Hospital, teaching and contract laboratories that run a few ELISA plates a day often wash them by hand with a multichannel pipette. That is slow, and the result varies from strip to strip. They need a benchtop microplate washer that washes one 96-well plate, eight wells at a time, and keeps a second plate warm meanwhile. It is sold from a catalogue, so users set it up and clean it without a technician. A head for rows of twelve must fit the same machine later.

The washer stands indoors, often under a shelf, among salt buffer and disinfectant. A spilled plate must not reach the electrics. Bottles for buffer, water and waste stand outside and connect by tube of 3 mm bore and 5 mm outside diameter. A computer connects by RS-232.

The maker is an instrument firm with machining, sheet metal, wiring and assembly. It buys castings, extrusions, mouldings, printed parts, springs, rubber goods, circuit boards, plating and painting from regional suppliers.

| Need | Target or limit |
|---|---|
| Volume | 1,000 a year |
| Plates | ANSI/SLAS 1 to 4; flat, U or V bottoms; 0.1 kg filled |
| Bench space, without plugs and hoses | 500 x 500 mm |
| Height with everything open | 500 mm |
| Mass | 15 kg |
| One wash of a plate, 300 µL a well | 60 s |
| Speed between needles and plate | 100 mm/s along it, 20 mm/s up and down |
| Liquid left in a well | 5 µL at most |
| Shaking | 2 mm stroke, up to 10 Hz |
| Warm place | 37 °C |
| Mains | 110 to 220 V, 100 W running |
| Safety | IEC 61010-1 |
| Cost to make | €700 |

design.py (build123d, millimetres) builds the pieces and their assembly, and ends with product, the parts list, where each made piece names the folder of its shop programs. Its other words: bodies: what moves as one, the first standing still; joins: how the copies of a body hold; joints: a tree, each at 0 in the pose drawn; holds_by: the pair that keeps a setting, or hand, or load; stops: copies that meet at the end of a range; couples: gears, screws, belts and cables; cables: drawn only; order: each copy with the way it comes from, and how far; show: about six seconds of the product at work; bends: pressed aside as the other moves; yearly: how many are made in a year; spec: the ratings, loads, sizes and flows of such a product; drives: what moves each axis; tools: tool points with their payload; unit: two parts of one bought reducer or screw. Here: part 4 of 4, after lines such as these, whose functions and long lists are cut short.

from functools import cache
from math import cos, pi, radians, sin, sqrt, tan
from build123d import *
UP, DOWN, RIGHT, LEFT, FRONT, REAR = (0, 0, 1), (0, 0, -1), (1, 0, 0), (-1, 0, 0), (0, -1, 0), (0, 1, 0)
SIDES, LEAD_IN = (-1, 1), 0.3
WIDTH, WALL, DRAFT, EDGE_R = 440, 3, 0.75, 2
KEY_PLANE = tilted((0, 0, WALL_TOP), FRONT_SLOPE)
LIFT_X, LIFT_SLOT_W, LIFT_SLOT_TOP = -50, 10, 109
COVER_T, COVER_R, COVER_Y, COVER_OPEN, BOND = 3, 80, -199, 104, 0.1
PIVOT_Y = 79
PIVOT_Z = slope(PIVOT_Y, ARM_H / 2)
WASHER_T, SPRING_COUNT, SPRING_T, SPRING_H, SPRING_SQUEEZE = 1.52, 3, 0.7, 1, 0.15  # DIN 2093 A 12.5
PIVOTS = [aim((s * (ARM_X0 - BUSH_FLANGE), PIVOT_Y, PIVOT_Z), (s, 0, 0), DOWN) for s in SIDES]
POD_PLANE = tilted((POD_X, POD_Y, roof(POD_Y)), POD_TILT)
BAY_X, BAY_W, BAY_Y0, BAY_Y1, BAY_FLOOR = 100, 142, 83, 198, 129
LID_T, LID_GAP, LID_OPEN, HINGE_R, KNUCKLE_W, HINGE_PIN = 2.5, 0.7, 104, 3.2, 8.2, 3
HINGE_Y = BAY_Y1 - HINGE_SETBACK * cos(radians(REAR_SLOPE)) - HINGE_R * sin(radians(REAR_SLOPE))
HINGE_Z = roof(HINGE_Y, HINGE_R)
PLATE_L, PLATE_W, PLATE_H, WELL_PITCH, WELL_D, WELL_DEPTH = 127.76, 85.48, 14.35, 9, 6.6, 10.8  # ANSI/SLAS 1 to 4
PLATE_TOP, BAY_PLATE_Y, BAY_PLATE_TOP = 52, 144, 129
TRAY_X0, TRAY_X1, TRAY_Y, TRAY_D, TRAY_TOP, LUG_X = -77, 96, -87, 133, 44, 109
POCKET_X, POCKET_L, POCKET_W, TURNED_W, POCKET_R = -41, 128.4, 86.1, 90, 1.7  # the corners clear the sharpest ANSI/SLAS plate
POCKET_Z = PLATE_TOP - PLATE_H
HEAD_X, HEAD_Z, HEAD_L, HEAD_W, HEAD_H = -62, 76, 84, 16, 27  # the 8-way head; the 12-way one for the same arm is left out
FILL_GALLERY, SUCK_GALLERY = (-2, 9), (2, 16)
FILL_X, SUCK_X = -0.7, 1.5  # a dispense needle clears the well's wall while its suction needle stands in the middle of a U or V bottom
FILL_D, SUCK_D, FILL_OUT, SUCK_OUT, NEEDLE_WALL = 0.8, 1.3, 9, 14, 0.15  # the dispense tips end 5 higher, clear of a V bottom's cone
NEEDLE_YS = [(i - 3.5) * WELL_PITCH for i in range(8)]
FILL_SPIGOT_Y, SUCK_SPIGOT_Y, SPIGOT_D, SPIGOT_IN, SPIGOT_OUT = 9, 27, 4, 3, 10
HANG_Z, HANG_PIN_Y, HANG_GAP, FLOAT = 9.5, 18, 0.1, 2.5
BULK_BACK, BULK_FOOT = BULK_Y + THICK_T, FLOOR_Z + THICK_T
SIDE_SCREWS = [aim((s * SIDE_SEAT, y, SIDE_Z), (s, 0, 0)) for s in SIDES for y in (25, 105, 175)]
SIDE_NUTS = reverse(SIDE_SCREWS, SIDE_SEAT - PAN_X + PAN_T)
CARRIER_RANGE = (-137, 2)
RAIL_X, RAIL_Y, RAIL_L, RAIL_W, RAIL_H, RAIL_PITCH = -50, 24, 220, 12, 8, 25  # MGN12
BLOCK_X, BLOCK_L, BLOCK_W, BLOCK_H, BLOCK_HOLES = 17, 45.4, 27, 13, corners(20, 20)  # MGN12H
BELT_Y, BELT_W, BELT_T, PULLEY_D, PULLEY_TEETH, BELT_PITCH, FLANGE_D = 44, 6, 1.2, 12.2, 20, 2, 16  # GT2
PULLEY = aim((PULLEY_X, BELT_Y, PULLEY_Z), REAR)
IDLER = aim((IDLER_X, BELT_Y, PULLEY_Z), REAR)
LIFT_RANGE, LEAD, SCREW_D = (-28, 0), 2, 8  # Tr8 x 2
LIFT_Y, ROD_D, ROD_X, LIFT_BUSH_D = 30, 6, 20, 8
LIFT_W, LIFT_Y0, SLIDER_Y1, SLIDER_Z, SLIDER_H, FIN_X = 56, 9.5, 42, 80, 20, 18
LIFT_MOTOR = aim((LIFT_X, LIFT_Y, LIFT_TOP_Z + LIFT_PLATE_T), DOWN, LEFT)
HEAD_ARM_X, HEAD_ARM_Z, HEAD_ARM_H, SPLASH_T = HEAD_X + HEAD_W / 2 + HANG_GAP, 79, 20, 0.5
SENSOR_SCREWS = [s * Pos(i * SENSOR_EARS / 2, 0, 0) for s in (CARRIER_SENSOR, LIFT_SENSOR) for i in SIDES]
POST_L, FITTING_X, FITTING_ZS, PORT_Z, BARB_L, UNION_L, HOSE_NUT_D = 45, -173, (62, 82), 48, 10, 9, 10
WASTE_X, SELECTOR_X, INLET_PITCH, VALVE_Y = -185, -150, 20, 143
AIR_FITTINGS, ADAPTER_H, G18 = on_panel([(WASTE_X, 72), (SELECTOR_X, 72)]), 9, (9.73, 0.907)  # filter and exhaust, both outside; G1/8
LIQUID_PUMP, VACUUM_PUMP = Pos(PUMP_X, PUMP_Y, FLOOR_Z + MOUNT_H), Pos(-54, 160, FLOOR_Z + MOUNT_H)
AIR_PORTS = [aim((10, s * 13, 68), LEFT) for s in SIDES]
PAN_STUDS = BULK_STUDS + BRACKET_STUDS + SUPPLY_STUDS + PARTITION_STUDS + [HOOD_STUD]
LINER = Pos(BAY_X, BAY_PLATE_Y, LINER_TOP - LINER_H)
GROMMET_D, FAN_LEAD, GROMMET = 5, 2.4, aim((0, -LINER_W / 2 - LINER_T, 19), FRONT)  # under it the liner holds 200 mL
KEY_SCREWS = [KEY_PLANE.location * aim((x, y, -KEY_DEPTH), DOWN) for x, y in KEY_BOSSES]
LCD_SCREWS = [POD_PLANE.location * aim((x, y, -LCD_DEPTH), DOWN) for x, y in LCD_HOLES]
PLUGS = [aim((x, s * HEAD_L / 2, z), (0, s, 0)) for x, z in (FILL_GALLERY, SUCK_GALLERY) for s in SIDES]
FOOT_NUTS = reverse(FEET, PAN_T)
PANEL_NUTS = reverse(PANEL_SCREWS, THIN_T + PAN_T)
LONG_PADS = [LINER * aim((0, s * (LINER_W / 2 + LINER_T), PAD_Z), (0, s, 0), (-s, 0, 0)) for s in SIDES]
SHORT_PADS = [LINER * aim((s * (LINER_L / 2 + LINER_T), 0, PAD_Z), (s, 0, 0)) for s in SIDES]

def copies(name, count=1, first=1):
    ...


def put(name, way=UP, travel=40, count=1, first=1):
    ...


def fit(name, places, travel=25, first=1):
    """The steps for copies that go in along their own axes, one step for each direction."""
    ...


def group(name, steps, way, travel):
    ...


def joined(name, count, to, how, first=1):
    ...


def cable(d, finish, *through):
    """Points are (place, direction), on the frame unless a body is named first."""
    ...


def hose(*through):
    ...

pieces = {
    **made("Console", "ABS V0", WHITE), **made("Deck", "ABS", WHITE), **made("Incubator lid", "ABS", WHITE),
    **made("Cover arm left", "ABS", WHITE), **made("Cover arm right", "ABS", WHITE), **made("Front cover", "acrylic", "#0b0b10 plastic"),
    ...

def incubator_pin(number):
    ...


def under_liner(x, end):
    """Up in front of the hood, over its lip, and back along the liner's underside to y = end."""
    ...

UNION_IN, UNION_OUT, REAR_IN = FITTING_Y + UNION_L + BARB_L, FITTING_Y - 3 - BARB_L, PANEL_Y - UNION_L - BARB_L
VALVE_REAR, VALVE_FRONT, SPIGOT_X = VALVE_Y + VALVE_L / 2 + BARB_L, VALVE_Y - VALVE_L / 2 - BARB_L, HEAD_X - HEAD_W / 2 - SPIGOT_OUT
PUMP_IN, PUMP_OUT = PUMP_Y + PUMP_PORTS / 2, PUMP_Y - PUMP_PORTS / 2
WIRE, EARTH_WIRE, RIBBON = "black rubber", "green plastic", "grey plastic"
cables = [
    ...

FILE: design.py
    cable(FAN_LEAD, WIRE, incubator_pin(3.5), ((128, 85, 88), (-1, 0, 0.8)), ((104, 85, 106), (-0.8, 0.5, 0.6)),
          *[(tuple((LINER * GROMMET * Pos(0, 0, z)).position), REAR) for z in (4, -5)], ((88, 136, 105), LEFT)),
    *[cable(1.2, WIRE, incubator_pin(n), *under_liner(64 + 2 * s, 108)) for n, s in zip((5, 6), SIDES)],
    # buffer and water -> selector -> pump -> dispense valve -> fitting panel -> lower gallery
    *[hose(((SELECTOR_X + s * INLET_PITCH / 2, REAR_IN, PORT_Z), FRONT), ((SELECTOR_X + s * INLET_PITCH / 2, VALVE_REAR, PORT_Z), FRONT)) for s in SIDES],
    hose(((SELECTOR_X, VALVE_FRONT, PORT_Z), FRONT), ((-132, PUMP_IN, PORT_Z), RIGHT), ((-88, PUMP_IN, PORT_Z), RIGHT)),
    hose(((-88, PUMP_OUT, PORT_Z), LEFT), ((-106, PUMP_OUT, PORT_Z), LEFT)),
    hose(((-150, PUMP_OUT, PORT_Z), LEFT), ((FITTING_X, 62, FITTING_ZS[0]), FRONT), ((FITTING_X, UNION_IN, FITTING_ZS[0]), FRONT)),
    hose(((FITTING_X, UNION_OUT, FITTING_ZS[0]), FRONT), ((-150, -64, 66), (1, -0.45, 0.15)),
         ("head", (SPIGOT_X, TRAY_Y + FILL_SPIGOT_Y, HEAD_Z + FILL_GALLERY[1]), RIGHT)),
    # upper gallery -> fitting panel -> aspirate valve -> waste bottle -> filter -> vacuum pump -> silencer; filter and silencer are screwed on outside
    hose(((FITTING_X, UNION_OUT, FITTING_ZS[1]), FRONT), ((-148, -48, 80), (1, -0.45, 0.1)),
         ("head", (SPIGOT_X, TRAY_Y + SUCK_SPIGOT_Y, HEAD_Z + SUCK_GALLERY[1]), RIGHT)),
    hose(((FITTING_X, UNION_IN, FITTING_ZS[1]), REAR), ((FITTING_X, 62, FITTING_ZS[1]), REAR), ((WASTE_X, VALVE_FRONT, PORT_Z), REAR)),
    hose(((WASTE_X, VALVE_REAR, PORT_Z), REAR), ((WASTE_X, REAR_IN, PORT_Z), REAR)),
    *[hose(((fitting.position.X, REAR_IN, fitting.position.Z), FRONT), ((fitting.position.X + 22, y, 78), (1, 0, 0.2)),
           (tuple((VACUUM_PUMP * port * Pos(0, 0, BARB_L)).position), RIGHT)) for fitting, port, y in zip(AIR_FITTINGS, AIR_PORTS, (162, 170))]]

KEY_UP, KEY_DOWN, POD_DOWN = tuple(KEY_PLANE.z_dir), tuple(-KEY_PLANE.z_dir), tuple(-POD_PLANE.z_dir)

idler_steps = [put("Idler"), *[{"put": [f"Bearing inner ring-{i}", f"Bearing outer ring-{i}"], "from": FRONT, "travel": 15} for i in (2, 1)],
               put("Idler axle", FRONT), put("Idler spacer", REAR)]
carrier_steps = [put("Carrier plate"), put("Carrier nut", DOWN, 10, 6), put("Tray key pin", UP, 15), put("Tray pin", UP, 15), put("Dowel", UP, 15, 2, 7),
                 put("Glide", DOWN, 10, 2), put("Tray fence"), put("Fence screw", UP, 25, 4)]

lift_steps = [
    put("Lift foot"), put("Dowel", REAR, 15, 1, 3), put("Lift rod", UP, 20, 2),
    *group("slider", [put("Slider"), put("Lift bush", UP, 25, 2), put("Dowel", FRONT, 15, 2, 5)], UP, 40),
    {"put": ["Lead nut-1"], "from": UP, "travel": 25}, put("Nut screw", UP, 15, 4),
    *group("lift drive", [put("Lift motor plate"), put("Dowel", REAR, 15, 1, 4), {"put": ["Lift motor-1", "Lead screw-1"], "from": UP, "travel": 70},
                          put("Motor screw", DOWN, 15, 4, 5)], UP, 60),
    put("Head arm", FRONT), put("Arm screw", FRONT, 15, 4), put("Splash strip", FRONT, 130)]
drive_steps = [
    put("Bulkhead"), put("Dowel", UP, 15, 2), put("Bushing", FRONT, 15, 3), {"put": ["Rail-1", "Rail block-1"], "from": UP, "travel": 30},
    put("Rail screw", UP, 15, 5), {**put("Rail screw", UP, 15, 2, 6), "aside": {"Rail block-1": [-100, 0, 0]}},
    put("Buffer", UP, 15, 2), put("Buffer washer", UP, 15, 2), put("Buffer screw", UP, 20, 2),
    put("Home switch", UP, 20), put("Home switch", FRONT, 20, 1, 2), *fit("Switch screw", SENSOR_SCREWS, 15),
    {"put": ["Carrier motor-1", "Carrier rotor-1"], "from": REAR, "travel": 30}, put("Motor screw", FRONT, 15, 4),
    put("Pulley", FRONT, 25), put("Pulley screw", UP, 10), *group("idler", idler_steps, FRONT, 20),
    put("Idler washer", REAR, 15), put("Idler nut", REAR, 15), *group("carrier", carrier_steps, UP, 120),
    put("Carrier screw", UP, 15, 4), {"put": ["Belt-1"], "in_place": "wound"}, {"put": ["Belt clamp-1"], "path": [[0, 0, 2], [0, -30, 0]]},
    put("Clamp screw", UP, 12, 2), put("Bushing", FRONT, 15, 1, 4), *group("lift", lift_steps, FRONT, 70), put("Lift screw", REAR, 15, 4), put("Panel post", FRONT, 15, 4),
    *group("fittings", [put("Fitting panel"), put("Union", FRONT, 25, 2), put("Union nut", REAR, 20, 2), put("Hose nut", REAR, 20, 2)], FRONT, 30),
    put("Post screw", FRONT, 10, 4), put("Standoff", REAR, 10, 6), put("Main board", REAR, 45), put("Board screw", REAR, 10, 6)]
valve_steps = [put("Valve bracket"), put("Shut-off valve", UP, 20, 2), put("Selector valve"), put("Valve screw", DOWN, 10, 6)]
panel_steps = [
    put("Rear panel"), put("Inlet nut", FRONT, 10, 2), put("Mains inlet", REAR), put("Inlet screw", REAR, 15, 2), put("Serial socket", FRONT),
    put("Jack post", REAR, 15, 2), put("Level socket", REAR), put("Level nut", FRONT), put("Union", REAR, 25, 3, 3), put("Air adapter", REAR, 25, 2),
    put("Union nut", FRONT, 20, 5, 3), put("Hose nut", FRONT, 20, 5, 3), put("Case fan", FRONT), put("Case fan screw", REAR, 20, 4), put("Fan nut", FRONT, 10, 4, 3),
    put("Earth stud", REAR, 20, 1, 2), put("Earth washer", FRONT, 20, 1, 2), put("Earth lug", FRONT, 20, 1, 4), put("Earth nut", FRONT, 20, 1, 2)]
earth_steps = [  # the leads hang on inlet, supply and rear panel; the incoming earth is fixed first, and the liner's lead is plugged on with the console's
    put("Earth washer", UP, 15), put("Earth lug", UP, 15), put("Earth nut", UP, 15),
    put("Earth lug", UP, 15, 1, 2), put("Earth lug", UP, 15, 1, 3), put("Earth tab", UP, 15), put("Earth washer", UP, 15, 1, 4), put("Earth nut", UP, 15, 1, 4)]
incubator_steps = [
    put("Liner"), put("Earth stud", UP, 20, 1, 3), put("Earth washer", DOWN, 20, 1, 3), put("Earth lug", DOWN, 20, 1, 5), put("Earth nut", DOWN, 20, 1, 3),
    {"put": copies("Corner seal", 4), "in_place": "poured"}, put("Grommet", FRONT, 10), put("Fan seal", DOWN, 10, 2), put("Fan screw", DOWN, 30, 2),
    put("Heat spacer", UP, 40, 2), put("Fan", UP, 40), put("Fan nut", UP, 20, 2), put("Heater", DOWN), put("Thermal cut-out", DOWN), put("Thermistor", DOWN),
    put("Floor pad", DOWN), *fit("Short pad", SHORT_PADS), *fit("Long pad", LONG_PADS), put("Bay gasket")]
console_steps = [
    put("Console"), put("Liner insert", DOWN, 10, 4), *fit("Pivot insert", PIVOTS, 12), put("Keypad", KEY_UP), put("Key board", KEY_DOWN, 30),
    *fit("Key board screw", KEY_SCREWS, 12), put("Display window", POD_DOWN, 20), put("Display", POD_DOWN, 30), *fit("Display screw", LCD_SCREWS, 15),
    {"put": ["Latch-1", *copies("Latch jaw", 2)], "from": UP, "travel": 40}, put("Incubator lid"),
    *[{"put": [f"Lid pin-{i}"], "path": [[9 * s, 0, 0], [0, 0, -20]]} for i, s in enumerate(SIDES, 1)],
    put("Cover switch", KEY_DOWN, 15),
    *group("incubator", incubator_steps, DOWN, 130), put("Liner screw", DOWN, 12, 4)]
head_steps = [
    put("Wash head"), put("Head insert", RIGHT, 10), put("Head pin", RIGHT, 12, 2), put("Spigot", LEFT, 10, 2),
    put("Dispense needle", DOWN, 15, 8), put("Suction needle", DOWN, 20, 8),
    *[step for i, p in enumerate(PLUGS, 1) for step in group(f"plug {i}", [put("Gallery plug", first=i), put("Plug ring", -p.z_axis.direction, 6, 1, i)], p.z_axis.direction, 15)]]
cover_steps = [put("Front cover"), *[step for i, (side, way) in enumerate((("left", RIGHT), ("right", LEFT)), 1) for step in
                                     (put(f"Cover arm {side}", (0, 1, -1)), put("Pivot bush", way, 10, 1, i))], put("Cover magnet", LEFT, 15)]

order = [
    put("Base pan"), *fit("Clinch nut", FOOT_NUTS + SIDE_NUTS + PANEL_NUTS, 10), put("Earth stud", DOWN, 20), put("Pan stud", DOWN, 15, len(PAN_STUDS)),
    put("Mount stud", DOWN, 10, 8), put("Foot", DOWN, 10, 6), put("Foot screw", DOWN, 15, 6),
    *group("deck", [put("Deck"), put("Deck insert", DOWN, 10, 6), put("Glide strip")], UP, 40), put("Deck screw", DOWN, 10, 6),
    # from here on the pan stands on its feet
    *group("drive", drive_steps, UP, 120), put("Pan nut", UP, 15, 4), *group("valves", valve_steps, UP, 110), put("Pan nut", UP, 15, 2, 5),
    put("Pump mount", UP, 10, 8), put("Liquid pump", UP, 130), put("Pan nut", UP, 15, 4, 7), put("Vacuum pump", UP, 130), put("Pan nut", UP, 15, 4, 11),
    put("Supply spacer", UP, 15, 4), put("Power supply", UP, 140), put("Pan nut", UP, 15, 4, 15),
    *group("rear panel", panel_steps, REAR, 40), put("Panel screw", REAR, 10, 4), *earth_steps, put("Hood post", UP, 15),
    *group("partition", [put("Partition"), put("Bushing", LEFT, 15, 1, 5)], UP, 140), put("Pan nut", UP, 15, 2, 19), put("Chassis screw", UP, 10),
    *group("console", console_steps, UP, 150), *fit("Console screw", SIDE_SCREWS, 12), put("Air filter", REAR, 15), put("Silencer", REAR, 15),
    *group("tray", [put("Tray"), put("Tray magnet", DOWN, 10, 4), put("Plate clip", UP, 15, 3), put("Clip screw", UP, 15, 3)], UP, 20),
    put("Heat plate", UP, 70), put("Microplate", UP, 15, 2), *group("head", head_steps, LEFT, 20), put("Thumbscrew", RIGHT, 15),
    *group("cover", cover_steps, UP, 170), *fit("Pivot screw", PIVOTS, 30), *fit("Pivot washer", PIVOTS, 20),
    *[step for i in range(SPRING_COUNT) for step in fit("Disc spring", PIVOTS, 20, 1 + 2 * i)], *fit("Pivot nut", PIVOTS, 15), *fit("Pivot cap", PIVOTS, 10)]

FIRST_STRIP = HEAD_X - (POCKET_X + 14.38)  # ANSI/SLAS 4: the first well lies 14.38 from the plate's end
WELL_BOTTOM = PLATE_TOP - WELL_DEPTH - (HEAD_Z - SUCK_OUT) + 0.3

product = {
    "name": "Microplate washer with incubator",
    "yearly": 1000,
    "pieces": pieces,
    "bodies": {
        "frame": ["Base pan-1"],
        "carrier": ["Rail block-1", "Carrier plate-1", "Belt clamp-1", "Tray fence-1", "Tray-1", "Microplate-1", *copies("Carrier screw", 4),
                    *copies("Clamp screw", 2), *copies("Glide", 2), "Tray key pin-1", "Tray pin-1", *copies("Fence screw", 4), *copies("Plate clip", 3),
                    *copies("Clip screw", 3), *copies("Carrier nut", 6), *copies("Tray magnet", 4), *copies("Dowel", 2, 7)],
        "carrier rotor": ["Carrier rotor-1", "Pulley-1", "Pulley screw-1"],
        "idler": ["Idler-1", *copies("Bearing outer ring", 2)],
        "lift": ["Slider-1", "Lead nut-1", "Head arm-1", "Splash strip-1", *copies("Lift bush", 2), *copies("Nut screw", 4), *copies("Arm screw", 4),
                 *copies("Dowel", 2, 5)],
        "lift rotor": ["Lead screw-1"],
        "head": ["Wash head-1", "Head insert-1", "Thumbscrew-1", *copies("Dispense needle", 8), *copies("Suction needle", 8),
                 *copies("Gallery plug", 4), *copies("Plug ring", 4), *copies("Spigot", 2), *copies("Head pin", 2)],
        "cover": ["Front cover-1", "Cover arm left-1", "Cover arm right-1", "Cover magnet-1", *copies("Pivot bush", 2), *copies("Pivot cap", 2)],
        "lid": ["Incubator lid-1", *copies("Lid pin", 2)]},
    "joins": [
        *joined("Clinch nut", 16, "Base pan-1", "press"), *joined("Inlet nut", 2, "Rear panel-1", "press"),
        ["Earth stud-1", "Base pan-1", "press"], ["Earth stud-2", "Rear panel-1", "press"], ["Earth stud-3", "Liner-1", "press"],
        *joined("Pan stud", len(PAN_STUDS), "Base pan-1", "press"), *joined("Mount stud", 8, "Base pan-1", "press"),
        *joined("Dowel", 2, "Bulkhead-1", "press"), ["Dowel-3", "Lift foot-1", "press"], ["Dowel-4", "Lift motor plate-1", "press"],
        *joined("Dowel", 2, "Slider-1", "press", 5), *joined("Dowel", 2, "Carrier plate-1", "press", 7),
        *joined("Deck insert", 6, "Deck-1", "press"), ["Glide strip-1", "Deck-1", "glue"],
        *joined("Bushing", 4, "Bulkhead-1", "press"), ["Bushing-5", "Partition-1", "press"], ["Grommet-1", "Liner-1", "snap"],
        *joined("Bearing outer ring", 2, "Idler-1", "press"), *[[copy, "Carrier plate-1", "press"] for copy in ("Tray key pin-1", "Tray pin-1")],
        *joined("Glide", 2, "Carrier plate-1", "press"),
        *joined("Carrier nut", 6, "Carrier plate-1", "press"), ["Splash strip-1", "Head arm-1", "glue"],
        ["Tray-1", "Carrier plate-1", "rests"], ["Microplate-1", "Tray-1", "rests"], ["Microplate-2", "Heat plate-1", "rests"],
        *joined("Tray magnet", 4, "Tray-1", "press"), *joined("Tray magnet", 4, "Carrier plate-1", "magnet"), ["Heat plate-1", "Liner-1", "rests"],
        *joined("Lift rod", 2, "Lift foot-1", "press"), *joined("Lift bush", 2, "Slider-1", "press"),
        *joined("Dispense needle", 8, "Wash head-1", "glue"), *joined("Suction needle", 8, "Wash head-1", "glue"), *joined("Spigot", 2, "Wash head-1", "glue"),
        *joined("Head pin", 2, "Wash head-1", "press"), ["Head insert-1", "Wash head-1", "press"],
        *joined("Liner insert", 4, "Console-1", "press"), *joined("Pivot insert", 2, "Console-1", "press"), ["Latch-1", "Console-1", "press"],
        *[[copy, "Console-1", "glue"] for copy in ("Keypad-1", "Display window-1", "Cover switch-1")], *joined("Lid pin", 2, "Incubator lid-1", "press"),
        *[[copy, "Liner-1", "glue"] for copy in ("Heater-1", "Thermal cut-out-1", "Thermistor-1")],
        *[[copy, "Liner-1", "glue"] for copy in ("Floor pad-1", "Bay gasket-1", *copies("Long pad", 2), *copies("Short pad", 2), *copies("Corner seal", 4))],
        *[join for i, arm in enumerate(("Cover arm left-1", "Cover arm right-1"), 1) for join in
          ([arm, "Front cover-1", "glue"], [f"Pivot bush-{i}", arm, "press"], [f"Pivot cap-{i}", arm, "press"])],
        ["Cover magnet-1", "Cover arm right-1", "glue"]],
    "joints": [
        {"name": "carrier", "type": "slide", "on": "frame", "moves": "carrier", "at": [BLOCK_X, RAIL_Y, BULK_FOOT + RAIL_H], "axis": RIGHT, "range": CARRIER_RANGE},
        {"name": "carrier rotor", "type": "hinge", "on": "frame", "moves": "carrier rotor", "at": list(PULLEY.position), "axis": FRONT},
        {"name": "idler", "type": "hinge", "on": "frame", "moves": "idler", "at": list(IDLER.position), "axis": FRONT},
        {"name": "lift", "type": "slide", "on": "frame", "moves": "lift", "at": [LIFT_X, LIFT_Y, SLIDER_Z + SLIDER_H / 2], "axis": UP, "range": LIFT_RANGE},
        {"name": "lift rotor", "type": "hinge", "on": "frame", "moves": "lift rotor", "at": list(LIFT_MOTOR.position), "axis": UP},
        {"name": "head float", "type": "slide", "on": "lift", "moves": "head", "at": [HEAD_ARM_X, TRAY_Y, HEAD_Z + HANG_Z], "axis": UP, "range": [0, FLOAT],
         "holds_by": "load"},
        {"name": "cover", "type": "hinge", "on": "frame", "moves": "cover", "at": [0, PIVOT_Y, PIVOT_Z], "axis": LEFT, "range": [0, COVER_OPEN],
         "holds_by": ["Pivot washer-2", "Cover arm right-1"]},
        {"name": "lid", "type": "hinge", "on": "frame", "moves": "lid", "at": [BAY_X, HINGE_Y, HINGE_Z], "axis": LEFT, "range": [-LID_OPEN, 0], "holds_by": "hand"}],
    # The shut lid lies on the latch's sprung plunger, which gives 2 mm more and lifts it at the next push; the plunger is drawn rigid
    "stops": [
        {"joint": "head float", "at": 0, "between": ["Head pin-1", "Head arm-1"]}, {"joint": "head float", "at": FLOAT, "between": ["Head pin-1", "Head arm-1"]},
        {"joint": "cover", "at": 0, "between": ["Cover arm right-1", "Deck-1"]}, {"joint": "cover", "at": COVER_OPEN, "between": ["Cover arm right-1", "Console-1"]},
        {"joint": "lid", "at": 0, "between": ["Incubator lid-1", "Console-1"]}, {"joint": "lid", "at": -LID_OPEN, "between": ["Incubator lid-1", "Latch-1"]}],
    "couples": [
        {"follows": "carrier rotor", "drive": "carrier", "ratio": 360 / (PULLEY_TEETH * BELT_PITCH), "between": ["Pulley-1", "Belt clamp-1"], "belt": "Belt-1"},
        {"follows": "idler", "drive": "carrier rotor", "between": ["Idler-1", "Pulley-1"], "belt": "Belt-1"},
        {"follows": "lift rotor", "drive": "lift", "ratio": -360 / LEAD, "between": ["Lead screw-1", "Lead nut-1"], "unit": True}],
    "drives": [  # 0.25 N m running and 0.4 N m holding on a 6.4 mm radius; 0.1 and 0.15 N m on a screw of 25% efficiency
        {"joint": "carrier", "by": ["Carrier motor-1", "Carrier rotor-1"], "rated": 35, "peak": 60, "speed": 100, "brake": False},
        {"joint": "lift", "by": ["Lift motor-1", "Lead screw-1"], "rated": 40, "peak": 100, "speed": 20, "brake": False}],
    "tools": [{"on": "Tray-1", "at": [POCKET_X + PLATE_L / 2, TRAY_Y, POCKET_Z], "payload_kg": 0.1},
              {"on": "Wash head-1", "at": [HEAD_X + SUCK_X, TRAY_Y, HEAD_Z - SUCK_OUT], "payload_kg": 0.02}],
    "bends": [["Plate clip-1", "Microplate-1"], *[[jaw, "Incubator lid-1"] for jaw in copies("Latch jaw", 2)]],
    "cables": cables,
    "order": order,
    "show": [
        {"move": {"cover": COVER_OPEN, "lid": -LID_OPEN}, "seconds": 1.2},
        {"move": {"lift": -22}, "seconds": 0.4}, {"move": {"lift": 0}, "seconds": 0.4},
        *[step for strip in (0, 1, 11) for step in ({"move": {"carrier": FIRST_STRIP - strip * WELL_PITCH}, "seconds": 0.9 if strip > 1 else 0.35},
                                                    {"move": {"lift": WELL_BOTTOM}, "seconds": 0.4}, {"move": {"lift": 0}, "seconds": 0.4})],
        {"move": {"carrier": 0, "lid": 0}, "seconds": 1.3}],
    "spec": {
        "size": [WIDTH, None, None],
        "grams": 13000, "volts": 220, "watts": 100, "hot": {"Heater-1": 55},  # the foil's peak; the bay is held at 37 C
        # The second flow is sucked: its 0.6 bar lie below the air's pressure. Both are switched by the bought valves
        "flows": [{"of": "water", "bar": 0.5, "in": [SPIGOT_X + 1, TRAY_Y + FILL_SPIGOT_Y, HEAD_Z + FILL_GALLERY[1]],
                   "out": [HEAD_X + FILL_X, TRAY_Y + NEEDLE_YS[0], HEAD_Z - FILL_OUT + 1], "bore": 0.4},
                  {"of": "water", "bar": 0.6, "in": [HEAD_X + SUCK_X, TRAY_Y + NEEDLE_YS[0], HEAD_Z - SUCK_OUT + 1],
                   "out": [SPIGOT_X + 1, TRAY_Y + SUCK_SPIGOT_Y, HEAD_Z + SUCK_GALLERY[1]], "bore": 0.8}],
        "work": [{"drive": "carrier", "by": "motor", "out": "carrier", "travel": 139, "newtons": 5, "rated": 35},
                 {"drive": "lift", "by": "motor", "out": "lift", "travel": 28, "newtons": 20, "rated": 40}]}}
